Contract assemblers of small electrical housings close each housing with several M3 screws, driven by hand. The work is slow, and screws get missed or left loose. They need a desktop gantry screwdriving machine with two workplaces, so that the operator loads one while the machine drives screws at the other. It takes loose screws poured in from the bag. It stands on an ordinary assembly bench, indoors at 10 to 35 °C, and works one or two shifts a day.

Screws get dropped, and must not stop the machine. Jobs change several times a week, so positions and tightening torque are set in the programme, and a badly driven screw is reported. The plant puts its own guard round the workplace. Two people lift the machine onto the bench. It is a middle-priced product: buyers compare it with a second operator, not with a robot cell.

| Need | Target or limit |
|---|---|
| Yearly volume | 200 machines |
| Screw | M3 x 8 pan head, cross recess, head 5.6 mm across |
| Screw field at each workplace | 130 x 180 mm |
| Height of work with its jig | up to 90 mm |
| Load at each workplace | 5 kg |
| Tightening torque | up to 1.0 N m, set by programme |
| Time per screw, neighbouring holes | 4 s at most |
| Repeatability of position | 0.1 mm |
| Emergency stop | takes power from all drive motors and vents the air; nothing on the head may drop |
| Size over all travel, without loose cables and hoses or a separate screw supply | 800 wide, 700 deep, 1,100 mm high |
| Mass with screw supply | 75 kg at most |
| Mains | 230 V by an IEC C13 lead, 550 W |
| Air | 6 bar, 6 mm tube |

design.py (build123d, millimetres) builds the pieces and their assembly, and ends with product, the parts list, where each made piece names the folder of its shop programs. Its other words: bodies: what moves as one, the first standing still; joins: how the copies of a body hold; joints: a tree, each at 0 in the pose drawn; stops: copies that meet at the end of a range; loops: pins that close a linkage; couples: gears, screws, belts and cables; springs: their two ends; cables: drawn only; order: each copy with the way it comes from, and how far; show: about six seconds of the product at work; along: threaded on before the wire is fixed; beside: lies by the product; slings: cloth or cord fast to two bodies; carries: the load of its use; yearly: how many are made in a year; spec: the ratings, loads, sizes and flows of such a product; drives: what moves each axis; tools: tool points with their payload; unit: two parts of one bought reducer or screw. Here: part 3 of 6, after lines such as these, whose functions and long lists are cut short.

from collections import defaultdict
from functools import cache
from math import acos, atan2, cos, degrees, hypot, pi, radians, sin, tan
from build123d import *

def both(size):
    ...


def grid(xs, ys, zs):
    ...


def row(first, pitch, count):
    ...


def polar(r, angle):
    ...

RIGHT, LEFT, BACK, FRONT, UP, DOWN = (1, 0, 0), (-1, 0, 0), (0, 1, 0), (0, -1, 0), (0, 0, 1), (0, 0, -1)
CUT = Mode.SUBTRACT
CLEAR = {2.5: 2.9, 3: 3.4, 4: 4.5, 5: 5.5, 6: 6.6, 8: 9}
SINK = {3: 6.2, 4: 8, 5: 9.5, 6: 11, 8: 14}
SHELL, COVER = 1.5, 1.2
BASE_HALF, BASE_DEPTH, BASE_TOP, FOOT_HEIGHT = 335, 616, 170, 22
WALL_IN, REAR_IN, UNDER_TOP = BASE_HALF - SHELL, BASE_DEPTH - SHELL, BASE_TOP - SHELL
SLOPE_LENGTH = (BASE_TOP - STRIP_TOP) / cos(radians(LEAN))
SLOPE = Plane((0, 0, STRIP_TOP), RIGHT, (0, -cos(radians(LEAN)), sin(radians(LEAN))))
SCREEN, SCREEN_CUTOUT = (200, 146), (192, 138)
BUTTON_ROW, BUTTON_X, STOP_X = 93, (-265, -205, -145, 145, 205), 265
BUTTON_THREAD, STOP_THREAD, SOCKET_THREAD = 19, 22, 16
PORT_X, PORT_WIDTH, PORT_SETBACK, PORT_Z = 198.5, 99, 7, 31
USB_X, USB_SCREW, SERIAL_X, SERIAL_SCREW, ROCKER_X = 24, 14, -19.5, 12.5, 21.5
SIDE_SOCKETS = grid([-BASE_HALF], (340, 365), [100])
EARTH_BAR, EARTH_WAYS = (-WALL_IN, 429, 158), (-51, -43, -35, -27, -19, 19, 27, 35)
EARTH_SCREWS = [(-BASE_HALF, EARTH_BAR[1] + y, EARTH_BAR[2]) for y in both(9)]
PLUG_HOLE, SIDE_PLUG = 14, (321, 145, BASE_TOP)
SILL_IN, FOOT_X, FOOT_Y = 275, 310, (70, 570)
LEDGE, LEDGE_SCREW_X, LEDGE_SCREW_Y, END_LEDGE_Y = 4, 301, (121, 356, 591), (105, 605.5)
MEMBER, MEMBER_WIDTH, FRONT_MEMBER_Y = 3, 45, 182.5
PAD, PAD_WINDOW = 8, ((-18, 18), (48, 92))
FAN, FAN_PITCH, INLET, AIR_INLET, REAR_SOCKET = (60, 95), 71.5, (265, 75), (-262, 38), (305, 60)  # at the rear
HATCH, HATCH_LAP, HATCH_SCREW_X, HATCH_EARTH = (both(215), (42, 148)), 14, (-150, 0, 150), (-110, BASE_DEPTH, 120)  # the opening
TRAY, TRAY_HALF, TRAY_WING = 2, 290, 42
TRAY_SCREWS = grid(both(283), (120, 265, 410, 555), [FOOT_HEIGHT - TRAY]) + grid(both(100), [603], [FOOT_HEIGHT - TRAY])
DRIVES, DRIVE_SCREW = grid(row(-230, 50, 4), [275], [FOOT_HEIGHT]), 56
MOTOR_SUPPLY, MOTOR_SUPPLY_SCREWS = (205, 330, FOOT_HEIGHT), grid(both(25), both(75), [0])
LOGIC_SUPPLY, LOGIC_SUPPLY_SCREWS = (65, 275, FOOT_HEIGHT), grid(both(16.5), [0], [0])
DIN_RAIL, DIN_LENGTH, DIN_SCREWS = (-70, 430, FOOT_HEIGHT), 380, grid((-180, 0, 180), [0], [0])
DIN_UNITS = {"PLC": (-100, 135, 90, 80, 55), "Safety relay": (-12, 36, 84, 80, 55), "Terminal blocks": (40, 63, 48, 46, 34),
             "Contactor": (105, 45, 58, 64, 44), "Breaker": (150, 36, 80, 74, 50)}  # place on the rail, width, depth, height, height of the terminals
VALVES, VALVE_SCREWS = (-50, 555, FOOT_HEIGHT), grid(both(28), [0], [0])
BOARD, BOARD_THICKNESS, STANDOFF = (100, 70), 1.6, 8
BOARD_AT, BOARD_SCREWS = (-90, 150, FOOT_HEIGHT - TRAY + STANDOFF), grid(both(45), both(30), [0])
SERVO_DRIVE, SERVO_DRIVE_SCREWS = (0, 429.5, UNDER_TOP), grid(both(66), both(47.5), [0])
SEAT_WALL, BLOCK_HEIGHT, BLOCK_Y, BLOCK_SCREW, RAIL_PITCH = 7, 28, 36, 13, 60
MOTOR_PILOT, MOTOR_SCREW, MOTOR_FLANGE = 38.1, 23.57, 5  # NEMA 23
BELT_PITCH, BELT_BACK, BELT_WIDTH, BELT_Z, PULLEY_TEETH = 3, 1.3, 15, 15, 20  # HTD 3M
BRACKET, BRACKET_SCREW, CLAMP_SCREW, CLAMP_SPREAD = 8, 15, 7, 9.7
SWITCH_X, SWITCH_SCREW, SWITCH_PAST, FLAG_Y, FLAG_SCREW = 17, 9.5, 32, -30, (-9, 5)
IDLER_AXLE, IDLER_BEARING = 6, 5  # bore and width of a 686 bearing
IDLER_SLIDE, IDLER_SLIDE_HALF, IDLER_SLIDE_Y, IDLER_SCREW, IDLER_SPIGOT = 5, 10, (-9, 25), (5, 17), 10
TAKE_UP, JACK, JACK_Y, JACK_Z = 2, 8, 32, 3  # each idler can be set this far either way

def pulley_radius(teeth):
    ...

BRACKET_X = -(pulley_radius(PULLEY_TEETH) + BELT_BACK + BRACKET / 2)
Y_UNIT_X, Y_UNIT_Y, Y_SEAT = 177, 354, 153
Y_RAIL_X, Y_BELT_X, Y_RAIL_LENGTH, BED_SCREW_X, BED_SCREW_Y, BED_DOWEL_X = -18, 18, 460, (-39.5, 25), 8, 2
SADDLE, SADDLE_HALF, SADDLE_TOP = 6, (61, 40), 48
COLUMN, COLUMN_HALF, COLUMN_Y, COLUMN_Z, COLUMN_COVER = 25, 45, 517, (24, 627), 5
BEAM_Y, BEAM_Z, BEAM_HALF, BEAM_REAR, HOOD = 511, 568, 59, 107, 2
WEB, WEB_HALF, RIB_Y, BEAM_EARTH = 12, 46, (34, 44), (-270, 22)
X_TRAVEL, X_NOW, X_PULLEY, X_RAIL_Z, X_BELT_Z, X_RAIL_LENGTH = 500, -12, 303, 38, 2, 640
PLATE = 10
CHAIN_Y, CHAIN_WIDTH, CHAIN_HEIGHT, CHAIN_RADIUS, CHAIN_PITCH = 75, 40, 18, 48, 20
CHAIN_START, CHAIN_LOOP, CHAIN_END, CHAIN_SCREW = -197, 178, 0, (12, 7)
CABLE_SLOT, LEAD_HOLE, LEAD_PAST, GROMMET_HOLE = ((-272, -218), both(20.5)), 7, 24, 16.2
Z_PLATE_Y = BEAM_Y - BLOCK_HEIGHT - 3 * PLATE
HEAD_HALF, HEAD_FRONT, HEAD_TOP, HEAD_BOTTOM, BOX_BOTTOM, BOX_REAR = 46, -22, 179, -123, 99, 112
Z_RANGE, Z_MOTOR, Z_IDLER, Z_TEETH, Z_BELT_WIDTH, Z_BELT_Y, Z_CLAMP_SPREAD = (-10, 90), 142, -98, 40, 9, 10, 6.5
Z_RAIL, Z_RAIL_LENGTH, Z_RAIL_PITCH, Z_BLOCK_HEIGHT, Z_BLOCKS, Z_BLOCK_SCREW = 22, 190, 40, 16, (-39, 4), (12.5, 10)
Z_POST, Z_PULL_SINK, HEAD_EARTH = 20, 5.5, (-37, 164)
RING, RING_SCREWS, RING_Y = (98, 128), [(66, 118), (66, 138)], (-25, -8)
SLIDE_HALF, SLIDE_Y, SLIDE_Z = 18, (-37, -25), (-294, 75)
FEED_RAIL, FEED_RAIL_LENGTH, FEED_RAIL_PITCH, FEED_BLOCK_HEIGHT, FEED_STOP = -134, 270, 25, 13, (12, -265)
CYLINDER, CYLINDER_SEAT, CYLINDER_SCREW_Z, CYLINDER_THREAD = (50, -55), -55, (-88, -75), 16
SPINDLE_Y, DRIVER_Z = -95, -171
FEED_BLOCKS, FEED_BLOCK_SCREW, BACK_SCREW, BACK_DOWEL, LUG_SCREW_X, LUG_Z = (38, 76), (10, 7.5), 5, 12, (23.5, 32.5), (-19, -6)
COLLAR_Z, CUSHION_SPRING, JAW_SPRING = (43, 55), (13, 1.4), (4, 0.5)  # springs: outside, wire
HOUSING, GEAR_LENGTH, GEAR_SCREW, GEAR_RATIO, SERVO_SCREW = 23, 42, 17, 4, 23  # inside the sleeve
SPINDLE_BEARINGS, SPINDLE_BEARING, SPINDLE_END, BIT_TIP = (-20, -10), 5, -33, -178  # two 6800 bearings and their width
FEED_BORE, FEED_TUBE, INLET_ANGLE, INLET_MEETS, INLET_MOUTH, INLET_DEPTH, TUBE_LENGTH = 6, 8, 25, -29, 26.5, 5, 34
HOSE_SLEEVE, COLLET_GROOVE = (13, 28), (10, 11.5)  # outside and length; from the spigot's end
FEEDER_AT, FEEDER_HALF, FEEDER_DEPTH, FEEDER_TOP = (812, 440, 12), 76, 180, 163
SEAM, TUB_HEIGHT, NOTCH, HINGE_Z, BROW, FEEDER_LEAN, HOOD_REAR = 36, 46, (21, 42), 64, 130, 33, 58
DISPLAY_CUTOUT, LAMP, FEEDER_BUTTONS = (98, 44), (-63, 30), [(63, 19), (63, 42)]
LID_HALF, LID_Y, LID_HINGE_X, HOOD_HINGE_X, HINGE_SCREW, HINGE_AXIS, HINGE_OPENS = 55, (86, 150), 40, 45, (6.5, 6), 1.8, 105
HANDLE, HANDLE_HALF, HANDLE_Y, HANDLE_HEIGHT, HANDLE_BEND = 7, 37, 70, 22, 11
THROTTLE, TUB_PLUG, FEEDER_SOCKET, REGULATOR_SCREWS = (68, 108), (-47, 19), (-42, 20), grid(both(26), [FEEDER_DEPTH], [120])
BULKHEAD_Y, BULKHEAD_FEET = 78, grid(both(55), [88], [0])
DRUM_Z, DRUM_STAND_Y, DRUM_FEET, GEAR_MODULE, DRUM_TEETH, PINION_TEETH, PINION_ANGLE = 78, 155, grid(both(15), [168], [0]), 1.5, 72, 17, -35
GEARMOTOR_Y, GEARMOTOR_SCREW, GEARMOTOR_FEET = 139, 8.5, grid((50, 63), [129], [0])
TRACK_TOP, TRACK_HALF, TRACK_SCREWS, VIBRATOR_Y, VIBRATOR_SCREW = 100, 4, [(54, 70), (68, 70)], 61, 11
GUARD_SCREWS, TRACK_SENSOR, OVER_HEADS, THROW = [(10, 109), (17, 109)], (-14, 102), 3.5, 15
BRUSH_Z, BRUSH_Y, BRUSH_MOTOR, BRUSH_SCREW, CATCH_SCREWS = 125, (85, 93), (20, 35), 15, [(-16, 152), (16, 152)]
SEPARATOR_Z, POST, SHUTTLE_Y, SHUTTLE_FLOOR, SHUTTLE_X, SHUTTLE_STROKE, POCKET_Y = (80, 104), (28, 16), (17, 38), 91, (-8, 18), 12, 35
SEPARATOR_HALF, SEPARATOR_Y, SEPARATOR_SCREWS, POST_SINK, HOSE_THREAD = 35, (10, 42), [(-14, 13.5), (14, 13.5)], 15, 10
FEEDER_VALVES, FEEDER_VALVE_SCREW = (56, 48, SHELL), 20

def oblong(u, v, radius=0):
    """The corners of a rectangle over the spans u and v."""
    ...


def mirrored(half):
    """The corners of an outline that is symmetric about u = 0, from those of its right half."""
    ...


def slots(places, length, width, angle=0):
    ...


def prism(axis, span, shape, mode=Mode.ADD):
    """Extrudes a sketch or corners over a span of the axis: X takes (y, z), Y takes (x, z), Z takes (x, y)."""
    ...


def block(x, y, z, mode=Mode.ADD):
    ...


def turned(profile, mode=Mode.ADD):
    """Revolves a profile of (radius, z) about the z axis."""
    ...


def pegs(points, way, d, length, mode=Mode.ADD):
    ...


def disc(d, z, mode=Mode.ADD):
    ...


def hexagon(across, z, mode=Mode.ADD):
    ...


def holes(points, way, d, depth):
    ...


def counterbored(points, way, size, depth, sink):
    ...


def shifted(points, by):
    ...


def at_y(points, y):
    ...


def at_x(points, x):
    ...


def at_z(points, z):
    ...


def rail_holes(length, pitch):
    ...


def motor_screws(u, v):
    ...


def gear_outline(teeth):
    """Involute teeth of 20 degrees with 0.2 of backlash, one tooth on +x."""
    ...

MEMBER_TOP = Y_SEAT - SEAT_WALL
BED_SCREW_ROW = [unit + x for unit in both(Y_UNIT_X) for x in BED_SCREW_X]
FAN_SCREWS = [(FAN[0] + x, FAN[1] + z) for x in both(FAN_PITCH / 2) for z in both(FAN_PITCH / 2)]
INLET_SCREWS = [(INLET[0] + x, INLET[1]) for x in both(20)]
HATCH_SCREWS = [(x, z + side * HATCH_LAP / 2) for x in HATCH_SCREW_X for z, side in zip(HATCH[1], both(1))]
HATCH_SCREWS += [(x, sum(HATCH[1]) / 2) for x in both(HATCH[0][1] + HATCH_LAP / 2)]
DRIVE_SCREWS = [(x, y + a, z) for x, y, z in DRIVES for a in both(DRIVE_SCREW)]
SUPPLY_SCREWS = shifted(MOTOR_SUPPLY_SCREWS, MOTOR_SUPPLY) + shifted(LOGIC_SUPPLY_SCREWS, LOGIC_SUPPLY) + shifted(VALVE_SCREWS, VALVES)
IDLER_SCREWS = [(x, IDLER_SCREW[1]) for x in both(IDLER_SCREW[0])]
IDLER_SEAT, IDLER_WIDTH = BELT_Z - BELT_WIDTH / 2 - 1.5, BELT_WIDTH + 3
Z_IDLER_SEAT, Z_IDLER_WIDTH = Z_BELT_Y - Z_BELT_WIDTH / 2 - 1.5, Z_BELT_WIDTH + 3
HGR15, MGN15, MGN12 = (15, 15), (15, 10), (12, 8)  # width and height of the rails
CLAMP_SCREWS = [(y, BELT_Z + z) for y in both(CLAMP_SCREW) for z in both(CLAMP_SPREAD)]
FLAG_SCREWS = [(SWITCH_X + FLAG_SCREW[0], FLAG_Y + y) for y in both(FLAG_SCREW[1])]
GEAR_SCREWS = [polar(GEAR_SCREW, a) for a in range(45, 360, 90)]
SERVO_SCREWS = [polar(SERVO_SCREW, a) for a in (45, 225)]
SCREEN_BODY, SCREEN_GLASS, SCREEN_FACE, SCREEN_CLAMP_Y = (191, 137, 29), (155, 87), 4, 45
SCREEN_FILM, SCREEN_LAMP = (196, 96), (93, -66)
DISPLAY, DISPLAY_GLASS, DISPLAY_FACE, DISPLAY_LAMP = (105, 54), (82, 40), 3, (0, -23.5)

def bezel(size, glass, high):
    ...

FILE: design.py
@cache
def make_screen():
    width, height, depth = SCREEN_BODY
    with BuildPart() as screen:
        bezel(SCREEN, SCREEN_GLASS, SCREEN_FACE)
        chamfer(screen.faces().sort_by(Axis.Z)[-1].outer_wire().edges(), 1.2)
        block(both(SCREEN_FILM[0] / 2), both(SCREEN_FILM[1] / 2), (SCREEN_FACE - 0.4, SCREEN_FACE), CUT)  # the touch film lies sunk in the bezel
        prism("Z", (SCREEN_FACE - 0.4, SCREEN_FACE), slots([SCREEN_LAMP], 5, 1.6), CUT)
        block(both(width / 2), both(height / 2), (-depth, 0))
        block(both(45), (10, 24), (-depth - 8, -depth))  # supply, serial and USB sockets
        with Locations(*grid(both(width / 2), both(SCREEN_CLAMP_Y), [-11])):
            Box(6, 8, 3, mode=CUT)
    return screen.part


@cache
def make_glass(size, face):
    with BuildPart() as glass:
        block(both(size[0] / 2), both(size[1] / 2), (face - 1, face - 0.4))
    return glass.part


@cache
def make_screen_clamp():
    with BuildPart() as clamp:
        block((0, 9), both(6), (-14, -5))
        block((-3, 0), both(4), (-12.5, -9.5))
        holes([(5, 0, -5)], DOWN, 4, 9)
    return clamp.part


@cache
def make_button_body():
    with BuildPart() as body:
        turned([(0, -30), (8, -30), (8, -18), (BUTTON_THREAD / 2, -18), (BUTTON_THREAD / 2, 0), (11.5, 0), (11.5, 0.8), (10, 2), (8, 2), (8, 0), (0, 0)])
    return body.part


@cache
def make_button_cap():
    with BuildPart() as cap:
        turned([(0, 0), (7.8, 0), (7.8, 2.6, 1), (0, 2.6)])
    return cap.part


@cache
def make_stop_body():
    with BuildPart() as body:
        turned([(0, -42), (10, -42), (10, -15), (STOP_THREAD / 2, -15), (STOP_THREAD / 2, 0), (14.5, 0), (14.5, 7, 1), (0, 7)])
    return body.part


@cache
def make_stop_mushroom():
    with BuildPart() as mushroom:
        turned([(0, 7), (10, 7), (10, 11), (20, 11, 1), (20, 20, 4), (9.5, 21), (9.5, 19), (0, 19)])
    return mushroom.part


@cache
def make_stop_lock():
    with BuildPart() as lock:
        turned([(0, 19), (9.5, 19), (9.5, 21.5, 0.8), (0, 21.5)])
        block(both(4), both(0.8), (20, 21.5), CUT)
    return lock.part


@cache
def make_usb_socket():
    """USB type A, screwed to the back of its plate."""
    with BuildPart() as socket:
        block(both(18), both(5.5), (-SHELL - 7, -SHELL))
        block(both(9.5), both(5.5), (-SHELL - 26, -SHELL))
        block(both(7.2), both(3.5), (-SHELL, 0.3))
        block(both(6.3), both(2.6), (-9, 0.3), CUT)
        block(both(5.5), (0.3, 2.1), (-9, -0.5))
        holes(grid(both(USB_SCREW), [0], [-SHELL]), DOWN, 3, 7)
    return socket.part


@cache
def make_serial_socket():
    with BuildPart() as socket:
        block(both(15.5), both(6.2), (-SHELL - 6, -SHELL))
        block(both(9.5), both(5.5), (-SHELL - 18, -SHELL))
        prism("Z", (-SHELL, 4.5), mirrored([(7, -4, 2), (8.5, 4, 2)]))
        holes(grid(row(-5.5, 2.75, 5), [1.4], [4.5]) + grid(row(-4.1, 2.75, 4), [-1.4], [4.5]), DOWN, 1.2, 4)
        holes(grid(both(SERIAL_SCREW), [0], [-SHELL]), DOWN, 3, 6)
    return socket.part


def snap_barbs(half, width):
    for side in both(1):
        prism("Y", both(width / 2), [(side * (half - 1), -SHELL), (side * (half + 0.7), -SHELL), (side * (half - 1), -SHELL - 7)])


@cache
def make_rocker_body():
    with BuildPart() as body:
        block(both(10.5), both(7.5), (0, 2))
        block(both(9.4), both(6.3), (-16, 0))
        snap_barbs(9.4, 6)
    return body.part


@cache
def make_rocker():
    with BuildPart() as rocker:
        prism("Y", both(5), [(-7.5, 2), (7.5, 2), (7.5, 4.5), (0, 3), (-7.5, 2.6)])
    return rocker.part


@cache
def make_round_socket(rings, key):
    """rings: (count, radius, diameter) of its pins; key: the angle of the rib that only its own plug clears."""
    r = SOCKET_THREAD / 2
    with BuildPart() as socket:
        turned([(0, -10), (r, -10), (r, 0), (9.5, 0), (9.5, 2), (r, 2), (r, 8), (6.5, 8), (6.5, 2), (0, 2)])
        for count, radius, d in rings:
            pegs([(*polar(radius, 360 * k / count), 2) for k in range(count)], UP, d, 5)
        pegs([(*polar(6.5, key), 2)], UP, 2, 5)
    return socket.part


@cache
def make_plug_nut():
    with BuildPart() as nut:
        turned([(SOCKET_THREAD / 2, 2.5), (9.5, 2.5, 0.5), (9.5, 13, 1), (0, 13), (0, 8), (SOCKET_THREAD / 2, 8)])
    return nut.part


@cache
def make_plug_boot():
    with BuildPart() as boot:
        ribs = [(r, z + dz) for z in row(42, 5, 6) for r, dz in ((4.6, 0), (4.6, 2), (6, 2), (6, 5))]
        turned([(0, 13), (6.5, 13), (6.5, 20), (7.5, 20), (7.5, 39, 1), (6, 39), (6, 42), *ribs, (0, 72)])
    return boot.part


@cache
def make_hole_plug(d, wall):
    r = d / 2
    with BuildPart() as plug:
        turned([(0, -1), (r - 1.2, -1), (r - 1.2, -5), (r - 0.5, -5), (r + 0.4, -wall), (r - 0.1, -wall), (r - 0.1, 0), (r + 2, 0), (r + 1.5, 0.8), (0, 0.8)])
    return plug.part

@cache
def make_grommet():
    r = GROMMET_HOLE / 2
    with BuildPart() as grommet:
        turned([(5, -SHELL - 2), (r, -SHELL - 2), (r + 0.8, -SHELL), (r, -SHELL), (r, 0), (r + 2.5, 0), (r + 2, 2), (5, 2)])
    return grommet.part


@cache
def make_lead_bush():
    r = LEAD_HOLE / 2 + 0.02
    with BuildPart() as bush:
        turned([(2, -SEAT_WALL), (r - 0.4, -SEAT_WALL), (r, 1 - SEAT_WALL), (r, 0), (4.5, 0), (4.5, 0.8), (2.5, 0.8), (2, 0.3)])
    return bush.part


@cache
def make_slot_grommet(spans, wall):
    def rim(wider):
        return oblong(*[(low - wider, high + wider) for low, high in spans], 5 + wider)

    with BuildPart() as grommet:
        prism("Z", (0, 1.5), rim(2.5))
        prism("Z", (-wall, 0), rim(0))
        prism("Z", (-wall - 1.5, -wall), rim(0.7))
        prism("Z", (-wall - 1.5, 1.5), rim(-1.5), CUT)
    return grommet.part


@cache
def make_earth_stud():
    with BuildPart() as stud:
        turned([(0, 0), (2.75, 0), (2.75, -1), (2, -1), (2, -4), (4.5, -4), (4.5, -8), (2, -8), (2, -10), (0, -10)])
    return stud.part


@cache
def make_earth_lug():
    """Its teeth bite through the anodising."""
    with BuildPart() as lug:
        disc(8, (0, 1))
        block((3, 12), both(2), (0, 1))
        pegs([(7, 0, 2)], RIGHT, 3.8, 7)
        disc(4.3, (0, 1), CUT)
    return lug.part


@cache
def make_air_union():
    with BuildPart() as union:
        hexagon(19, (0, 5))
        disc(SOCKET_THREAD, (-16, 0))
        disc(14, (5, 12))
        disc(6, (-16, 12), CUT)
    return union.part


@cache
def make_mains_inlet():
    with BuildPart() as inlet:
        prism("Z", (0, 3), oblong(both(25), both(18), 5))
        prism("Z", (-26, 0), oblong(both(13.8), both(15.8), 2))
        prism("Z", (-13, 3), mirrored([(12, -3), (12, 9), (8, 13)]), CUT)
        pegs([(-7, 3, -13), (7, 3, -13), (0, 7, -13)], UP, 2, 12)
        holes([(x - INLET[0], 0, 3) for x, _ in INLET_SCREWS], DOWN, CLEAR[3], 3)
    return inlet.part


FAN_HOLES = grid(both(FAN_PITCH / 2), both(FAN_PITCH / 2), [0])


@cache
def make_fan_frame():
    with BuildPart() as frame:
        prism("Z", (0, 25), oblong(both(40), both(40), 4))
        disc(77, (0, 22), CUT)
        turned([(16, 22), (38.5, 22), (38.5, 25), (16, 25)], CUT)
        with Locations((0, 0, 23.5)), PolarLocations(27, 4, 45):
            Box(26, 4, 3)
        holes(FAN_HOLES, UP, 4, 25)
    return frame.part


@cache
def make_fan_rotor():
    with BuildPart() as rotor:
        disc(32, (3, 22))
        with Locations((0, 0, 12)), PolarLocations(25, 7):
            Box(21, 19, 1.2, rotation=(45, 0, 0))
    return rotor.part


@cache
def make_earth_bar():
    with BuildPart() as bar:
        block((0, 9), (EARTH_WAYS[0] - 5, EARTH_WAYS[-1] + 5), both(4.5))
        holes(grid([0], both(9), [0]), RIGHT, 4, 9)
        holes(grid([4.5], EARTH_WAYS, [-4.5]), UP, 4.5, 6)
    return bar.part


# ---------------------------------------------------------------- bought electrical units


@cache
def make_stepper_drive():
    with BuildPart() as drive:
        block(both(17), both(DRIVE_SCREW + 5), (0, 3))
        block((-10, 17), both(50), (3, 76))
        with Locations(*grid([-13.5], [0], row(12, 10, 7))):
            Box(7, 100, 2)
        block((-2, 10), both(46), (76, 86))  # plugs for supply, motor, encoder and pulses
        holes(grid([0], both(DRIVE_SCREW), [0]), UP, CLEAR[4], 3)
    return drive.part


@cache
def make_supply(width, length, screws):
    with BuildPart() as supply:
        block(both(width / 2), both(length / 2), (0, 30))
        block(both(width / 2 - 2), (-length / 2, 16 - length / 2), (18, 30), CUT)  # screw terminals
        prism("Z", (29, 30), slots([(0, y) for y in row(30 - length / 2, 10, int(length / 10) - 3)], width - 30, 4), CUT)
        holes(screws, UP, 4, 6)
    return supply.part


@cache
def make_din_rail():
    with BuildPart() as rail:  # EN 60715, 35 x 7.5
        prism("X", both(DIN_LENGTH / 2), mirrored([(13.5, 0), (13.5, 6.5), (17.5, 6.5), (17.5, 7.5), (12.5, 7.5), (12.5, 1)]))
        holes(DIN_SCREWS, UP, CLEAR[4], 1)
    return rail.part


@cache
def make_din_unit(name):
    """Snaps over the rail's lips; its terminals lie on both shoulders."""
    _, width, depth, high, shoulder = DIN_UNITS[name]
    with BuildPart() as unit:
        prism("X", both(width / 2), mirrored([(17.5, 7.5), (17.5, 6.5), (16.9, 6.5), (18, 4), (20, 4), (20, 7.5), (depth / 2, 7.5), (depth / 2, shoulder),
                                              (depth / 2 - 14, shoulder), (depth / 2 - 14, high)]))
        holes(grid(row(4.5 - width / 2, 9, width // 9), both(depth / 2 - 7), [shoulder]), DOWN, 4.5, 4)
    return unit.part


@cache
def make_valve_block():
    with BuildPart() as valves:
        block(both(35), both(20), (0, 22))
        block((-28, -10), (-35, 30), (22, 49))  # 5/2 valve of the bit feed
        block((2, 32), both(15), (22, 52))  # pressure switch
        holes(VALVE_SCREWS, UP, 4, 8)
    return valves.part


@cache
def make_servo_drive():
    with BuildPart() as drive:
        block(both(75), both(55), (-28, 0))
        with Locations(*grid(row(-65, 10, 14), [0], [-33])):
            Box(2, 110, 10)
        block(both(60), (-65, -55), (-22, -8))  # plugs
        holes(SERVO_DRIVE_SCREWS, DOWN, 4, 8)
    return drive.part


# ---------------------------------------------------------------- bought drive parts

SHAFT, SHAFT_FLAT, SHAFT_END = 8, 3.5, 24
PULLEY_SCREW_Z, Z_PULLEY_SCREW = IDLER_SEAT - 3.5, 8


@cache
def make_stepper(length):
    """The origin is on the flange's face; the leads leave toward -y."""
    with BuildPart() as motor:
        prism("Z", (-MOTOR_FLANGE, 0), oblong(both(28.5), both(28.5), 5))
        prism("Z", (-length, -MOTOR_FLANGE), mirrored([(19, -28.5, 1), (19, -19, 4), (28.5, -19, 1), (28.5, 19, 1), (19, 19, 4), (19, 28.5, 1)]))
        disc(MOTOR_PILOT, (0, 1.6))
        block(both(8), (-40, -28.5), (26 - length, 40 - length))
        disc(SHAFT + 0.1, (-10, 1.6), CUT)
        holes(at_z(motor_screws(0, 0), 0), DOWN, CLEAR[4], MOTOR_FLANGE)
    return motor.part


@cache
def make_shaft(d, flat, end):
    with BuildPart() as shaft:
        turned([(0, -10), (d / 2, -10), (d / 2, end - 0.4), (d / 2 - 0.4, end), (0, end)])
        block((flat, d), both(d), (4, end), CUT)
    return shaft.part


def toothed_wheel(teeth, seat, width):
    r = pulley_radius(teeth)
    disc(2 * r, (seat, seat + width))
    holes([(*polar(r - 0.3, 360 * (k + 0.5) / teeth), seat) for k in range(teeth)], UP, 1.9, width)
    for z in (seat, seat + width - 1):
        disc(2 * r + 5.6, (z, z + 1))


@cache
def make_pulley():
    with BuildPart() as pulley:
        toothed_wheel(PULLEY_TEETH, IDLER_SEAT, IDLER_WIDTH)
        disc(18, (IDLER_SEAT - 7, IDLER_SEAT))
        disc(SHAFT, (IDLER_SEAT - 7, IDLER_SEAT + IDLER_WIDTH), CUT)
        holes([(0, 0, PULLEY_SCREW_Z)], RIGHT, 4, 9)
    return pulley.part


@cache
def make_z_pulley():
    with BuildPart() as pulley:
        toothed_wheel(Z_TEETH, Z_IDLER_SEAT, Z_IDLER_WIDTH)
        disc(SHAFT, (Z_IDLER_SEAT, Z_IDLER_SEAT + Z_IDLER_WIDTH), CUT)
        holes([(0, 0, Z_BELT_Y)], RIGHT, 4, pulley_radius(Z_TEETH))
    return pulley.part


@cache
def make_idler(teeth, seat, width):
    with BuildPart() as idler:
        toothed_wheel(teeth, seat, width)
        disc(11, (seat, seat + width), CUT)
        holes([(0, 0, seat), (0, 0, seat + width - IDLER_BEARING)], UP, 12.99, IDLER_BEARING)
    return idler.part


@cache
def make_belt(teeth, centres, width):
    with BuildSketch() as band:
        SlotCenterToCenter(centres, 2 * (pulley_radius(teeth) + BELT_BACK), rotation=90)
        SlotCenterToCenter(centres, 2 * pulley_radius(teeth), rotation=90, mode=CUT)
    with BuildPart() as belt:
        prism("Z", both(width / 2), band.sketch)
    return belt.part


@cache
def make_belt_clamp(thickness, spread, bore):
    """Its grooved face, at x = 0, holds both ends of the belt."""
    with BuildPart() as clamp:
        block((0, thickness), both(15), both(spread + 2.7))
        holes(grid([0], row(-13.5, BELT_PITCH, 10), [2 - spread]), UP, 1.9, 2 * spread - 4)
        holes(grid([0], both(CLAMP_SCREW), both(spread)), RIGHT, bore, thickness)
    return clamp.part


@cache
def make_rail(width, high, length, pitch, size, sink):
    half = width / 2
    with BuildPart() as rail:
        prism("Y", both(length / 2), mirrored([(half, 0), (half, 0.55 * high), (half - 1, 0.65 * high), (half - 1, 0.75 * high), (half, 0.85 * high), (half, high)]))
        points = grid([0], rail_holes(length, pitch), [high])
        holes(points, DOWN, CLEAR[size], high)
        holes(points, DOWN, SINK[size] - 0.4, sink)
    return rail.part


GUIDE_BLOCKS = {"HGH15": (HGR15, 34, 61.4, 4.3, BLOCK_HEIGHT, (BLOCK_SCREW, BLOCK_SCREW), 4, 6), "MGN15": (MGN15, 32, 42, 4, Z_BLOCK_HEIGHT, Z_BLOCK_SCREW, 3, 4.5),
                "MGN12": (MGN12, 27, 34.7, 3, FEED_BLOCK_HEIGHT, FEED_BLOCK_SCREW, 3, 4)}  # rail, width, length, underside, top, screws, thread, its depth


@cache
def make_guide_block(kind):
    (rail, high), width, length, under, top, (x, y), size, depth = GUIDE_BLOCKS[kind]
    half = rail / 2 + 0.05
    with BuildPart() as runner:
        block(both(width / 2), both(y + size + 1), (under, top))
        prism("Y", both(length / 2), oblong(both(width / 2 - 0.4), (under, top - 0.6), 1))  # ball returns and wipers
        prism("Y", both(length / 2), mirrored([(half, 0), (half, 0.55 * high), (half - 1, 0.65 * high), (half - 1, 0.75 * high), (half, 0.85 * high), (half, high + 0.05)]), CUT)
        holes(grid(both(x), both(y), [top]), DOWN, size, depth)
    return runner.part


@cache
def make_home_switch():
    with BuildPart() as switch:
        block(both(5.5), both(13), (0, 3))
        block(both(5.5), both(3.5), (3, 13))
        block(both(2.5), both(3.5), (5, 13), CUT)
        holes(grid([0], both(SWITCH_SCREW), [0]), UP, CLEAR[3], 3)
    return switch.part


# ---------------------------------------------------------------- bought parts of the head


def chain_pivots():
    """Pivots along the lower run, the loop and the upper run, as (x, z) of the beam."""
    low, lower, loop = BEAM_HALF + CHAIN_HEIGHT / 2, CHAIN_LOOP - CHAIN_START - 25, pi * CHAIN_RADIUS
    length = lower + loop + CHAIN_LOOP - X_NOW - CHAIN_END - 25
    links = round(length / CHAIN_PITCH)

    def place(s):
        if s < lower:
            return (CHAIN_LOOP - lower + s, low)
        if s > lower + loop:
            return (CHAIN_LOOP + lower + loop - s, low + 2 * CHAIN_RADIUS)
        x, z = polar(CHAIN_RADIUS, degrees((s - lower) / CHAIN_RADIUS) - 90)
        return (CHAIN_LOOP + x, low + CHAIN_RADIUS + z)

    return [place(k * length / links) for k in range(links + 1)]


@cache
def make_drag_chain():
    half, pivots, r = CHAIN_WIDTH / 2, chain_pivots(), CHAIN_HEIGHT / 2
    links = [(Pos((a[0] + b[0]) / 2, (a[1] + b[1]) / 2) * Rot(0, 0, degrees(atan2(b[1] - a[1], b[0] - a[0]))), hypot(b[0] - a[0], b[1] - a[1])) for a, b in zip(pivots, pivots[1:])]
    ends = [(CHAIN_START, pivots[0]), (X_NOW + CHAIN_END, pivots[-1])]
    with BuildSketch() as cheeks:
        for place, pitch in links:
            with Locations(place):
                Rectangle(pitch, CHAIN_HEIGHT - 0.4)
        with Locations(*pivots):
            Circle(r - 0.5)
        for x, (end, z) in ends:
            with Locations(((x + end) / 2, z)):
                Rectangle(end - x, CHAIN_HEIGHT)
    with BuildSketch() as knuckles:
        with Locations(*pivots):
            Circle(r - 1.2)
            Circle(3, mode=CUT)
    with BuildSketch() as bars:
        for place, _ in links:
            with Locations(place), Locations((0, r - 1), (0, 1 - r)):
                Rectangle(10, 2)
        for x, (end, z) in ends:
            with Locations(((x + end) / 2, z + 1 - r)):
                Rectangle(end - x, 2)
    with BuildPart() as chain:
        prism("Y", both(half - 2), bars.sketch)
        for side in both(1):
            prism("Y", (side * (half - 3), side * (half - 0.8)), cheeks.sketch)
            prism("Y", (side * (half - 0.8), side * half), knuckles.sketch)
        holes([(x + CHAIN_SCREW[0], y, z - r) for x, (_, z) in ends for y in both(CHAIN_SCREW[1])], UP, CLEAR[3], 2)
    return chain.part


@cache
def make_ring_sensor():
    with BuildPart() as sensor:
        prism("Y", RING_Y, [(HEAD_HALF + 3, RING[1] - 19), (RING[0] + 19, RING[1] - 19, 18), (RING[0] + 19, RING[1] + 19, 18), (HEAD_HALF + 3, RING[1] + 19)])
        holes(at_y([RING], RING_Y[0]), BACK, 23, RING_Y[1] - RING_Y[0])
        counterbored(at_y(RING_SCREWS, RING_Y[0]), BACK, 3, RING_Y[1] - RING_Y[0], 4)
    return sensor.part


CYLINDER_NOSE, CYLINDER_TOP, ROD_TOP = -16, 167, 317
RETURN_SPRING, RETURN_TOP = (8.4, 0.9), 280  # outside and wire, with 102 coils and 323 long when free; its upper seat
ROD_END = DRIVER_Z + COLLAR_Z[1] - CYLINDER_SEAT
CYLINDER_PORTS, PORT_WAYS, REED_SWITCHES = [(0, -10, 12), (0, -8.7, 154)], [(0.28, 0, 0.96), (-0.6, 0, 0.8)], (35, 80)


@cache
def make_cylinder():
    """The origin is on its seat."""
    with BuildPart() as cylinder:
        turned([(3.05, CYLINDER_NOSE), (CYLINDER_THREAD / 2, CYLINDER_NOSE), (CYLINDER_THREAD / 2, 0), (10, 0), (10, 22), (8.7, 22), (8.7, 162),
                (7, 162), (7, CYLINDER_TOP), (3.05, CYLINDER_TOP)])
        holes(CYLINDER_PORTS, BACK, 5, 5)
    return cylinder.part


@cache
def make_piston_rod():
    with BuildPart() as rod:
        disc(6, (ROD_END - 7, ROD_TOP + 12))
    return rod.part


@cache
def make_stroke_sleeve():
    """Ends the stroke on the cylinder, and takes the return spring in its bore."""
    top = RETURN_TOP + 20
    with BuildPart() as sleeve:
        turned([(4.5, CYLINDER_TOP), (7, CYLINDER_TOP), (7, top, 1), (3, top), (3, RETURN_TOP), (4.5, RETURN_TOP)])
        hexagon(10, (top, top + 6))
        disc(6, (top, top + 6), CUT)
    return sleeve.part


@cache
def make_rod_cap():
    with BuildPart() as cap:
        turned([(3, ROD_TOP), (4.7, ROD_TOP), (4.7, ROD_TOP + 18, 1.5), (0, ROD_TOP + 18), (0, ROD_TOP + 12), (3, ROD_TOP + 12)])
    return cap.part


@cache
def make_elbow():
    """An M5 elbow for 4 mm tube, which leaves toward +x."""
    with BuildPart() as elbow:
        disc(5, (-3, 0))
        hexagon(8, (0, 3))
        disc(9.5, (3, 13))
        disc(6, (13, 17))
        pegs([(0, 0, 8)], RIGHT, 9, 15)
        holes([(15, 0, 8)], LEFT, 4, 15)
        disc(2.5, (-3, 8), CUT)
    return elbow.part


@cache
def make_reed_switch():
    with BuildPart() as switch:
        disc(19, both(3))
        block((8, 14), both(3), both(11))
        block(both(3), (8, 16), both(3))
        disc(17.44, both(11), CUT)
        block(both(0.5), (8, 16), both(3), CUT)
        holes([(-3, 13, 0)], RIGHT, CLEAR[3], 3)
        holes([(0, 13, 0)], RIGHT, 3, 3)
    return switch.part


SERVO_LENGTH, SERVO_PLUGS = 66, (-50, -34)


@cache
def make_gearbox():
    """The origin is on its output face."""
    with BuildPart() as gearbox:
        prism("Z", (0, GEAR_LENGTH), oblong(both(21), both(21), 3))
        disc(26, (-2, 0))
        disc(SHAFT + 0.1, (-2, 10), CUT)
        disc(14.2, (10, GEAR_LENGTH), CUT)
        disc(30.1, (GEAR_LENGTH - 3, GEAR_LENGTH), CUT)
        holes(at_z(GEAR_SCREWS, 0), UP, 4, 9)
        holes(at_z(SERVO_SCREWS, GEAR_LENGTH), DOWN, 4, 9)
    return gearbox.part


@cache
def make_sun_hub():
    with BuildPart() as hub:
        disc(14, (10.5, GEAR_LENGTH - 4))
        disc(SHAFT, (GEAR_LENGTH - 21, GEAR_LENGTH - 4), CUT)
        block((SHAFT_FLAT, 5), both(3), (GEAR_LENGTH - 21, GEAR_LENGTH - 4))
    return hub.part


@cache
def make_servo():
    with BuildPart() as servo:
        prism("Z", (-MOTOR_FLANGE, 0), oblong(both(20), both(20), 3))
        prism("Z", (-SERVO_LENGTH, -MOTOR_FLANGE), mirrored([(12, -20), (12, -12, 3), (20, -12), (20, 12), (12, 12, 3), (12, 20)]))
        block(both(28), both(9), SERVO_PLUGS)  # motor at one side, encoder at the other
        disc(30, (0, 2.5))
        disc(SHAFT + 0.1, (-10, 2.5), CUT)
        holes([(x, -y, 0) for x, y in SERVO_SCREWS], DOWN, CLEAR[4], MOTOR_FLANGE)
    return servo.part


HOLDER_LENGTH, BIT_SEAT = 14, SPINDLE_END - 2


@cache
def make_bit_holder():
    with BuildPart() as holder:
        turned([(0, SPINDLE_END + 8), (3, SPINDLE_END + 8), (3, SPINDLE_END), (6, SPINDLE_END), (6, SPINDLE_END - HOLDER_LENGTH, 0.8), (0, SPINDLE_END - HOLDER_LENGTH)])
        hexagon(6.4, (SPINDLE_END - HOLDER_LENGTH, BIT_SEAT), CUT)  # ISO 1173 F 6.3
    return holder.part


@cache
def make_bit():
    with BuildPart() as bit:
        hexagon(6.35, (BIT_SEAT - 25, BIT_SEAT))
        turned([(0, BIT_TIP), (0.5, BIT_TIP), (1.75, BIT_TIP + 2.5), (1.75, BIT_SEAT - 29), (3, BIT_SEAT - 25), (0, BIT_SEAT - 25)])
        with Locations(*grid(both(1.4), both(1.4), [BIT_TIP])):
            Box(2, 2, 9, mode=CUT)
    return bit.part


@cache
def make_hose_sleeve():
    """A push-in union without a step: the hose butts on the spigot, and a collet holds each."""
    (d, length), bore = HOSE_SLEEVE, FEED_TUBE / 2 + 0.05
    end, (near, far) = length / 2, COLLET_GROOVE
    with BuildPart() as union:
        turned([(bore, -end), (5.2, -end), (5.2, 1.5 - end), (d / 2, 1.5 - end), (d / 2, end - 1.5), (5.2, end - 1.5), (5.2, end), (bore, end),
                (bore, -near - 0.05), (3.7, -near - 0.05), (bore, 0.1 - far)])
    return union.part


# ---------------------------------------------------------------- bought parts of the feeder


def hinge_leaf(side, knuckles):
    """It lies on z = 0, on one side of the axis, which runs along x."""
    block(both(11), (side * 1.9, side * 9.5), (0, 1))
    for start, end in knuckles:
        pegs([(start, 0, HINGE_AXIS)], RIGHT, 3.4, end - start)
        block((start, end), (side * 0.5, side * 1.9), (0.2, 1))
    holes(grid(both(HINGE_SCREW[0]), [side * HINGE_SCREW[1]], [0]), UP, CLEAR[2.5], 1)


@cache
def make_fixed_leaf():
    with BuildPart() as leaf:
        hinge_leaf(1, [(-11, -3.6), (3.6, 11)])
        block(both(3.6), (0, 4.2), (0, 1), CUT)
        pegs([(-4, 0, HINGE_AXIS)], RIGHT, 1.5, 8)
    return leaf.part


@cache
def make_moving_leaf():
    with BuildPart() as heel:  # meets the panel when the hinge is open
        block(both(3.5), (0, 3.4), (-HINGE_AXIS, 0))
    with BuildPart() as leaf:
        hinge_leaf(-1, [both(3.5)])
        add(Pos(0, 0, HINGE_AXIS) * Rot(HINGE_OPENS, 0, 0) * heel.part)
        holes([(-4, 0, HINGE_AXIS)], RIGHT, 1.6, 8)
    return leaf.part


@cache
def make_handle():
    with BuildPart() as handle:
        with BuildLine(Plane.XZ) as path:
            FilletPolyline((-HANDLE_HALF, 0), (-HANDLE_HALF, HANDLE_HEIGHT), (HANDLE_HALF, HANDLE_HEIGHT), (HANDLE_HALF, 0), radius=HANDLE_BEND)
        with BuildSketch(), Locations((-HANDLE_HALF, 0)):
            Circle(HANDLE / 2)
        sweep(path=path.line)
        pegs(grid(both(HANDLE_HALF), [0], [0]), UP, 12, 5)
        holes(grid(both(HANDLE_HALF), [0], [0]), UP, 4, 8)
    return handle.part


@cache
def make_display():
    with BuildPart() as display:
        bezel(DISPLAY, DISPLAY_GLASS, DISPLAY_FACE)
        holes(at_z([DISPLAY_LAMP], DISPLAY_FACE), DOWN, 2.5, 0.4)
        block(both(DISPLAY_CUTOUT[0] / 2 - 0.2), both(DISPLAY_CUTOUT[1] / 2 - 0.2), (-14, 0))
        snap_barbs(DISPLAY_CUTOUT[0] / 2 - 0.2, 12)
    return display.part


M10_STEM = [(0, -16), (4, -16), (4, -9), (5, -9), (5, 0)]


@cache
def make_alarm_lamp():
    with BuildPart() as lamp:
        turned(M10_STEM + [(7, 0), (7, 11, 6), (0, 11)])
    return lamp.part


@cache
def make_feeder_button():
    with BuildPart() as button:
        turned(M10_STEM + [(6.5, 0), (6.5, 2, 0.8), (4.8, 2), (4.8, 1), (4.4, 1), (4.4, 2), (0, 2)])
    return button.part


@cache
def make_needle_valve():
    with BuildPart() as valve:
        turned(M10_STEM + [(5, 4), (2.5, 4), (2.5, 7), (4.5, 7), (4.5, 13, 1), (0, 13)])
        hexagon(12, (0, 3))
    return valve.part


@cache
def make_gearmotor():
    with BuildPart() as motor:
        disc(25, (-52, 0))
        disc(7, (0, 2))
        disc(4.1, (-10, 2), CUT)
        holes(grid(both(GEARMOTOR_SCREW), [0], [0]), DOWN, 3, 6)
    return motor.part


@cache
def make_pinion():
    with BuildPart() as pinion:
        prism("Z", (0, 6), gear_outline(PINION_TEETH))
        disc(12, (-6, 0))
        disc(4, (-6, 6), CUT)
        holes([(0, 0, -3)], RIGHT, 3, 6)
    return pinion.part


@cache
def make_vibrator():
    top, lean = TRACK_SCREWS[0][1] - SHELL, 15 * tan(radians(THROW))
    with BuildPart() as vibrator:
        block(both(16), both(15), (0, 20))
        block(both(11), both(5), (20, 46))
        block(both(16), both(15), (50, top - 8))
        for y in both(10):  # leaf springs; their lean throws the screws up and toward the separator
            prism("X", both(14), [(y - lean - 0.6, 20), (y - lean + 0.6, 20), (y + lean + 0.6, 50), (y + lean - 0.6, 50)])
        block((-TRACK_HALF - 8, -TRACK_HALF), both(13), (top - 8, top + 6))
        holes([(-TRACK_HALF, y - VIBRATOR_Y, top) for y, _ in TRACK_SCREWS], LEFT, 3, 8)
        holes(grid(both(VIBRATOR_SCREW), [0], [0]), UP, 3, 8)
    return vibrator.part


@cache
def make_brush():
    """Turns across the track, just over the hanging heads, and sweeps all other screws back into the hopper."""
    width = BRUSH_Y[1] - BRUSH_Y[0]
    with BuildPart() as brush:
        disc(16, (0, width))
        for angle in range(0, 360, 30):
            for z in (width / 4, 3 * width / 4):
                pegs([(*polar(7, angle), z)], (*polar(1, angle), 0), 3, BRUSH_Z - TRACK_TOP - OVER_HEADS - 7)
        disc(3.96, (0, width), CUT)
        block((1.5, 3), both(2), (0, width))
    return brush.part


@cache
def make_brush_motor():
    d, length = BRUSH_MOTOR
    with BuildPart() as motor:
        disc(d, (-length, 0))
        prism("Z", (-2, 0), slots([(0, 0)], 2 * BRUSH_SCREW + 8, 8))
        disc(7, (0, 2))
        disc(4.1, (-10, 2), CUT)
        holes(grid(both(BRUSH_SCREW), [0], [0]), DOWN, CLEAR[3], 2)
    return motor.part


@cache
def make_hood_catch():
    """Its pole plates hold the top of the hood."""
    top, z, front = FEEDER_TOP - SHELL, CATCH_SCREWS[0][1], HOOD_REAR - 5.5
    with BuildPart() as catch:
        block(both(10), (front, BULKHEAD_Y), (z - 4, top - 2))
        block(both(CATCH_SCREWS[1][0] + 4), (BULKHEAD_Y - 2, BULKHEAD_Y), (z - 4, z + 4))
        for y in (front, front + 3.5):
            block(both(9), (y, y + 1.2), (top - 2, top))
        holes(at_y(CATCH_SCREWS, BULKHEAD_Y), FRONT, CLEAR[3], 2)
    return catch.part


@cache
def make_hose_fitting():
    """The hose goes right through it, and butts on the separator."""
    with BuildPart() as fitting:
        disc(HOSE_THREAD, (-4.5, 0))
        hexagon(13, (0, 8))
        disc(11.5, (8, 10))
        disc(FEED_TUBE + 0.1, (-4.5, 10), CUT)
    return fitting.part


@cache
def make_track_sensor():
    with BuildPart() as sensor:
        block(both(6), (-12, 0), both(5))
        holes([(0, 0, 0)], FRONT, CLEAR[3], 12)
    return sensor.part


@cache
def make_pin_cylinder():
    """The origin is on its shoulder; its nose points to +z."""
    with BuildPart() as cylinder:
        turned([(0, -38), (6, -38), (6, 0), (4, 0), (4, 10), (1.55, 10), (1.55, -26), (0, -26)])
    return cylinder.part


@cache
def make_pin_rod():
    with BuildPart() as rod:
        disc(3, (-25, SEPARATOR_HALF - SHUTTLE_X[1] + 6))
    return rod.part


@cache
def make_feeder_valves():
    with BuildPart() as valves:
        block(both(15), both(25), (0, 14))
        for x in both(7):
            block((x - 5, x + 5), both(22), (14, 38))
        holes(grid([0], both(FEEDER_VALVE_SCREW), [0]), UP, 3, 8)
    return valves.part


REGULATOR_INLET, AIR_THREAD = (-20, 20, -11), (9.7, 0.907)  # G1/8


@cache
def make_regulator():
    with BuildPart() as regulator:
        block(both(32), (0, 2), both(8))
        block(both(20), (2, 38), (-18, 14))
        pegs([(0, 20, -18)], DOWN, 28, 55)
        pegs([(0, 20, 14)], UP, 24, 22)
        pegs([(0, 38, -2)], BACK, 38, 18)
        holes([(x, 0, 0) for x, _, _ in REGULATOR_SCREWS], BACK, CLEAR[3], 2)
        holes([REGULATOR_INLET], RIGHT, AIR_THREAD[0], 8)
    return regulator.part


@cache
def make_inlet_fitting():
    with BuildPart() as fitting:
        disc(AIR_THREAD[0], (-7, 0))
        hexagon(13, (0, 5))
        disc(12, (5, 16))
        disc(6, (3, 16), CUT)
        disc(4, (-7, 3), CUT)
    return fitting.part


@cache
def make_exhaust_valve():
    """Lies on the regulator's outlet; without current it shuts off the supply and vents all lines."""
    with BuildPart() as valve:
        block((20, 44), (9, 31), (-26, -6))
        block((22, 42), (10, 30), (-54, -26))  # coil
        pegs([(32, 31, -16)], BACK, 10, 16)  # silencer
    return valve.part


# ---------------------------------------------------------------- build sheet: each copy with its place and its body, in the order of assembly

# Medium thread locker goes on set screws, the Z idler's nut, belt clamps, bit holder, push rod, shuttle rod and all screws of the feeder's works.
PLACES, BODIES, JOINS = defaultdict(list), defaultdict(list, frame=[]), []
BASE, BEAM, FEEDER = Pos(), Pos(0, BEAM_Y, BEAM_Z), Pos(FEEDER_AT)
HEAD = Pos(X_NOW, Z_PLATE_Y, BEAM_Z)
DRIVER_AT, NOSE = HEAD * Pos(0, SPINDLE_Y, DRIVER_Z), HEAD * Pos(0, SPINDLE_Y, SLIDE_Z[0])
CYLINDER_AT = HEAD * Pos(*CYLINDER, CYLINDER_SEAT)
Y_UNITS = {"Y1": Pos(-Y_UNIT_X, Y_UNIT_Y, Y_SEAT), "Y2": Pos(Y_UNIT_X, Y_UNIT_Y, Y_SEAT)}
X_SEAT, Z_SEAT = BEAM * Plane((0, 0, 0), DOWN, FRONT).location, HEAD * Plane.XZ.location
BELT_DRIVES = {**{axis: unit * Pos(Y_BELT_X, 0) for axis, unit in Y_UNITS.items()}, "X": X_SEAT * Pos(-X_BELT_Z, 0)}
BEAM_LUG, HEAD_LUG = BEAM * Plane(at_y([BEAM_EARTH], WEB)[0], LEFT, BACK).location, HEAD * Plane(at_y([HEAD_EARTH], PLATE)[0], DOWN, BACK).location


def spot(frame, point):
    return [round(v, 3) for v in (frame * Pos(tuple(point))).position]


def heading(frame, way):
    return [round(v, 4) for v in (frame * Pos(tuple(way))).position - frame.position]


def facing(points, way, across=None):
    return [Plane(p, x_dir=across, z_dir=way).location for p in points]


def latest(piece):
    return f"{piece}-{len(PLACES[piece])}"


def way_out(way, travel, then):
    return {"path": [[v * travel for v in way], *map(list, then)]} if then else {"from": list(way), "travel": travel}


def fit(parts, body, frame, places=((0, 0, 0),), way=UP, travel=60, then=()):
    """One step: copies of a piece, or of the pieces of a unit, come in from this way. A piece of another body is (name, body)."""
    names = []
    for place in places:
        for part in parts if isinstance(parts, list) else [parts]:
            piece, owner = part if isinstance(part, tuple) else (part, body)
            PLACES[piece].append(frame * (place if isinstance(place, Location) else Pos(tuple(place))))
            BODIES[owner].append(latest(piece))
            names.append(latest(piece))
    return {"put": names, "in_place": way} if isinstance(way, str) else {"put": names, **way_out(heading(frame, way), travel, then)}


def drive(screw, body, frame, points, way, travel=35):
    """One step: screws are driven this way until their heads bear at the points."""
    back = -Vector(way)
    return fit(screw, body, frame, facing(points, back), back, travel)


def joined(step, other, how):
    JOINS.extend([name, other, how] for name in step["put"][:1 if len({n.rpartition("-")[0] for n in step["put"]}) > 1 else None])
    return step


def group(name, steps, way, travel, then=()):
    return [{"group": name, "steps": steps}, {"put": ["@" + name], **way_out(way, travel, then)}]


def clinched(sheet, size, body, frame, points, way):
    """Self-clinching nuts are pressed into the last copy of a sheet piece; their bodies stand out this way."""
    return joined(fit(f"Clinch nut M{size}", body, frame, facing(points, way), way, 12), latest(sheet), "press")


def panel_part(parts, nut, body, frame, places, wall=SHELL, then=()):
    """A part goes through its panel from outside, and its nut follows from inside."""
    out = heading(places[0], UP)
    return [fit(parts, body, frame, places, out), fit(nut, body, frame, [p * Pos(0, 0, -wall) * Rot(180, 0, 0) for p in places], -Vector(out), 45 if nut == "Stop nut" else 32, then)]


def side_steps(side, hand):
    name = f"{side} side-1"
    return [
        fit(f"{side} side", "frame", BASE),
        clinched(f"{side} side", 6, "frame", BASE, grid([hand * FOOT_X], FOOT_Y, [FOOT_HEIGHT + SHELL]), UP),
        clinched(f"{side} side", 4, "frame", BASE, [p for p in at_z(TRAY_SCREWS, FOOT_HEIGHT + SHELL) if hand * p[0] > SILL_IN], UP),
        joined(fit("Column pad", "frame", BASE, [(hand * (WALL_IN - PAD / 2), COLUMN_Y, 0)], (-hand, 0, 0), 80), name, "weld"),
        joined(fit("Side ledge", "frame", BASE, [Pos(hand * LEDGE_SCREW_X, LEDGE_SCREW_Y[1], UNDER_TOP) * Rot(0, 0, 90 - 90 * hand)], (-hand, 0, 0), 80), name, "weld"),
    ]


def member_steps(member, y):
    frame = Pos(0, y, MEMBER_TOP)
    return group(member.lower(), [fit(member, "frame", frame), clinched(member, 4, "frame", frame, grid(BED_SCREW_ROW, both(BED_SCREW_Y), [-MEMBER]), DOWN)], LEFT, 80)

def shell_steps():
    """The base is TIG welded, reamed for the dowels of beds and columns in one jig, ground and powder coated as one."""
    JOINS.extend(["Rear member-1", f"Column pad-{n}", "weld"] for n in (1, 2))
    JOINS.extend([name, side, "weld"] for name in ("Front member-1", "Rear panel-1", "Console-1") for side in ("Left side-1", "Right side-1"))
    return [
        *side_steps("Right", 1),
        *member_steps("Rear member", COLUMN_Y),
        *member_steps("Front member", FRONT_MEMBER_Y),
        *group("left side", side_steps("Left", -1), LEFT, 80),
        *group("rear panel", [
            fit("Rear panel", "frame", BASE),
            clinched("Rear panel", 4, "frame", BASE, [p for p in at_z(TRAY_SCREWS, FOOT_HEIGHT + SHELL) if abs(p[0]) < SILL_IN], UP),
            clinched("Rear panel", 4, "frame", BASE, at_y(HATCH_SCREWS, REAR_IN), FRONT),
            clinched("Rear panel", 3, "frame", BASE, at_y(INLET_SCREWS, REAR_IN), FRONT),
        ], BACK, 60),
        joined(fit("End ledge", "frame", BASE, [(0, END_LEDGE_Y[1], UNDER_TOP)]), "Rear panel-1", "weld"),
        fit("Console", "frame", BASE, way=FRONT, travel=120),
        joined(fit("End ledge", "frame", BASE, [(0, END_LEDGE_Y[0], UNDER_TOP)], BACK, 30), "Console-1", "weld"),
        joined(fit("USB plate", "frame", BASE, [(-PORT_X, 0, 0)], BACK), "Console-1", "weld"),
        joined(fit("Switch plate", "frame", BASE, [(PORT_X, 0, 0)], BACK), "Console-1", "weld"),
    ]


SCREEN_AT = SLOPE.location * Pos(0, SLOPE_LENGTH / 2)
BUTTON_COLOURS = ("Yellow", "Green", "Blue", "Red", "Green")
USB_PORTS = [(x - PORT_X, PORT_SETBACK, PORT_Z) for x in both(USB_X)]
SERIAL_PORT, ROCKER_PORT = [(PORT_X + x, PORT_SETBACK, PORT_Z) for x in (SERIAL_X, ROCKER_X)]


def on_rear(place):
    return facing(at_y([place], BASE_DEPTH), BACK, RIGHT)


def from_below(x):
    return [(-x / 4, 0, 0), (0, 0, -BASE_TOP)]


def fitting_steps():
    steps = [
        fit("Foot", "frame", BASE, facing(grid(both(FOOT_X), FOOT_Y, [FOOT_HEIGHT]), DOWN), DOWN, 20),
        fit(["Screen", "Screen glass"], "frame", SCREEN_AT),
    ]
    for side in (SCREEN_AT, SCREEN_AT * Rot(0, 0, 180)):
        clamps = grid([SCREEN_BODY[0] / 2], both(SCREEN_CLAMP_Y), [0])
        steps += [fit("Screen clamp", "frame", side, clamps, RIGHT, 15), drive("Cap screw M4x16", "frame", side, shifted(clamps, (5, 0, -SHELL - 16)), UP, 15)]
    for x, colour in zip(BUTTON_X, BUTTON_COLOURS):
        steps += panel_part(["Button body", f"{colour} button"], "Button nut", "frame", SLOPE.location, [Pos(x, BUTTON_ROW)], then=from_below(x))
    return steps + [
        *panel_part(["Stop body", "Stop mushroom", "Stop lock"], "Stop nut", "frame", SLOPE.location, [Pos(STOP_X, BUTTON_ROW)], then=from_below(STOP_X)),
        fit("USB socket", "frame", BASE, facing(USB_PORTS, FRONT, RIGHT), BACK, 30),
        fit("Serial socket", "frame", BASE, facing([SERIAL_PORT], FRONT, RIGHT), BACK, 30),
        drive("Button screw M3x6", "frame", BASE, [(x + a, y, z) for x, y, z in USB_PORTS for a in both(USB_SCREW)] + shifted(grid(both(SERIAL_SCREW), [0], [0]), SERIAL_PORT), BACK),
        joined(fit(["Rocker body", "Rocker"], "frame", BASE, facing([ROCKER_PORT], FRONT, RIGHT), FRONT), "Switch plate-1", "snap"),
        *panel_part("Side socket", "Socket nut", "frame", BASE, facing(SIDE_SOCKETS[:1], LEFT)),
        *panel_part("Guard socket", "Socket nut", "frame", BASE, facing(SIDE_SOCKETS[1:], LEFT)),
        *panel_part("Round socket", "Socket nut", "frame", BASE, on_rear(REAR_SOCKET), then=from_below(REAR_SOCKET[0])),
        *panel_part("Air union", "Socket nut", "frame", BASE, on_rear(AIR_INLET)),
        fit("Mains inlet", "frame", BASE, on_rear(INLET), BACK),
        drive("Button screw M3x6", "frame", BASE, at_y(INLET_SCREWS, BASE_DEPTH + 3), FRONT),
        fit("Earth bar", "frame", BASE, [EARTH_BAR], RIGHT),  # on a patch that is masked from the coat
        drive("Button screw M4x8", "frame", BASE, EARTH_SCREWS, RIGHT),
        *[joined(fit("Steel plug", "frame", BASE, [(hand * SIDE_PLUG[0], *SIDE_PLUG[1:])]), side, "snap") for hand, side in ((-1, "Left side-1"), (1, "Right side-1"))],
    ]


def tray_steps():
    under = FOOT_HEIGHT - TRAY
    steps = [
        fit("Tray", "frame", BASE, [(0, 0, FOOT_HEIGHT)]),
        joined(fit("Standoff", "frame", BASE, at_z(shifted(BOARD_SCREWS, BOARD_AT), under), DOWN, 20), "Tray-1", "press"),
        clinched("Tray", 4, "frame", BASE, at_z(DRIVE_SCREWS + shifted(DIN_SCREWS, DIN_RAIL), under), DOWN),
        fit("Motor supply", "frame", BASE, [MOTOR_SUPPLY]),
        fit("Logic supply", "frame", BASE, [LOGIC_SUPPLY]),
        fit("Valve block", "frame", BASE, [VALVES]),
        drive("Button screw M4x6", "frame", BASE, at_z(SUPPLY_SCREWS, under), UP),
        fit("Stepper drive", "frame", BASE, DRIVES),
        drive("Button screw M4x8", "frame", BASE, at_z(DRIVE_SCREWS, FOOT_HEIGHT + 3), DOWN),
        fit("DIN rail", "frame", BASE, [DIN_RAIL]),
        drive("Button screw M4x6", "frame", BASE, at_z(shifted(DIN_SCREWS, DIN_RAIL), FOOT_HEIGHT + 1), DOWN),
        *[joined(fit(unit, "frame", Pos(DIN_RAIL), [(x, 0, 0)]), "DIN rail-1", "snap") for unit, (x, *_) in DIN_UNITS.items()],
        fit("Interface board", "frame", BASE, [BOARD_AT]),
        drive("Button screw M3x6", "frame", Pos(BOARD_AT), at_z(BOARD_SCREWS, BOARD_THICKNESS), DOWN),
    ]
    return [*group("tray", steps, DOWN, 120), drive("Button screw M4x8", "frame", BASE, TRAY_SCREWS, UP, 12)]


def hatch_steps():
    outside = BASE_DEPTH + SHELL
    steps = [
        fit("Service hatch", "frame", BASE),
        joined(fit("Earth stud", "frame", BASE, facing([HATCH_EARTH], BACK), FRONT), "Service hatch-1", "weld"),
        fit(["Fan frame", "Fan rotor"], "frame", BASE, facing(at_y([FAN], BASE_DEPTH), FRONT, RIGHT), FRONT, 30),
        drive("Button screw M4x8", "frame", BASE, at_y(FAN_SCREWS, outside), FRONT),
    ]
    return [*group("hatch", steps, BACK, 60), drive("Button screw M4x8", "frame", BASE, at_y(HATCH_SCREWS, outside), FRONT)]


def idler_steps(axis, body, frame, wheel="Idler", seat=IDLER_SEAT, width=IDLER_WIDTH):
    """An idler takes its two bearings and goes on its post."""
    idler = f"{axis} idler"
    rings = [("Idler inner ring", body), "Idler outer ring"]
    steps = [fit(wheel, idler, frame)]
    for z, way in ((seat, DOWN), (seat + width - IDLER_BEARING, UP)):
        steps.append(fit(rings, idler, frame, [(0, 0, z)], way, 30))
        JOINS.append([latest("Idler outer ring"), latest(wheel), "press"])
        if way == DOWN:
            steps.append(fit(f"{wheel} spacer", body, frame, [(0, 0, seat + IDLER_BEARING)]))
    return [*group(idler, steps, heading(frame, UP), 40), fit("E-clip", body, frame, [(0, 0, seat + width)], LEFT, 15)]


def belt_steps(axis, pulley_y):
    """The belt goes on slack; the jack screw brings it to 35 N a strand, and the slide is then clamped."""
    frame = BELT_DRIVES[axis] * Pos(0, -pulley_y)
    slide = [fit("Idler slide", "frame", frame), joined(fit("Idler post", "frame", frame), latest("Idler slide"), "press"), *idler_steps(axis, "frame", frame)]
    return [
        *group(f"{axis} idler slide", slide, heading(frame, UP), 60),
        fit(f"{axis[0]} belt", "frame", BELT_DRIVES[axis], [(0, 0, BELT_Z)], "wound"),
        drive("Set screw M4x12", "frame", frame, [(0, IDLER_SLIDE_Y[1] + 12, JACK_Z)], FRONT, 13),
        drive("Button screw M4x12", "frame", frame, at_z(IDLER_SCREWS, IDLER_SLIDE), DOWN),  # low heads, as the belt's teeth pass over them
    ]


def lug_steps(body, place):
    return [fit("Earth lug", body, place), drive("Button screw M4x8", body, place, [(0, 0, 1)], DOWN)]


def switch_steps(body, frame):
    return [fit("Home switch", body, frame), drive("Button screw M3x8", body, frame, grid([0], both(SWITCH_SCREW), [3]), DOWN)]


def axis_steps(axis, rails, length, now, travel, pulley_y):
    """Rails, blocks, motor, jack post and home switch of X, Y1 or Y2."""
    frame, rotor, base, steps = BELT_DRIVES[axis], f"{axis} motor", latest("Backbone" if axis == "X" else "Bed"), []
    for seat in rails:
        steps += [
            fit(f"{axis[0]} rail", "frame", seat),
            drive("Cap screw M4x16", "frame", seat, grid([0], rail_holes(length, RAIL_PITCH), [HGR15[1] - 5.3]), DOWN),
            *[fit("Guide block", axis, seat, [(0, now + y, 0)], FRONT, length) for y in (BLOCK_Y, -BLOCK_Y)],
        ]
    motor = frame * Pos(0, pulley_y) * Rot(0, 0, 0 if axis == "X" else -90)
    return steps + [
        *group(rotor, [
            fit(["Stepper", ("Stepper shaft", rotor)], "frame", motor, [(0, 0, -SEAT_WALL)]),
            fit("Pulley", rotor, motor),
            drive("Set screw M4x5", rotor, motor, [(SHAFT_FLAT + 5, 0, PULLEY_SCREW_Z)], LEFT),
        ], heading(frame, DOWN), 80),
        drive("Cap screw M4x10", "frame", motor, at_z(motor_screws(0, 0), -SEAT_WALL - MOTOR_FLANGE), UP, 110),
        joined(fit("Jack post", "frame", frame, [(0, JACK_Y - pulley_y, 0)]), base, "press"),
        *switch_steps("frame", frame * Pos(SWITCH_X, -travel / 2 - SWITCH_PAST)),
        joined(fit("Lead bush", "frame", frame, [(SWITCH_X, -travel / 2 - SWITCH_PAST - LEAD_PAST, 0)]), base, "press"),
    ]


def clamp_steps(axis, now):
    """Belt bracket, clamp and home flag, under the saddle or behind the carriage."""
    frame, face = BELT_DRIVES[axis] * Pos(0, now), -pulley_radius(PULLEY_TEETH)
    return [
        fit("Belt bracket", axis, frame, [(BRACKET_X, 0, 0)], DOWN),
        drive("Cap screw M4x12", axis, frame, grid([BRACKET_X], both(BRACKET_SCREW), [BLOCK_HEIGHT + SADDLE]), DOWN),
        fit("Belt clamp", axis, frame, [(face, 0, BELT_Z)], DOWN),
        drive("Cap screw M3x12", axis, frame, at_x(CLAMP_SCREWS, face + 4), LEFT, 16),
        fit("Home flag", axis, frame, [(SWITCH_X, FLAG_Y, BLOCK_HEIGHT)], DOWN),
        drive("Button screw M3x6", axis, frame, at_z(FLAG_SCREWS, BLOCK_HEIGHT - COVER), UP),
    ]
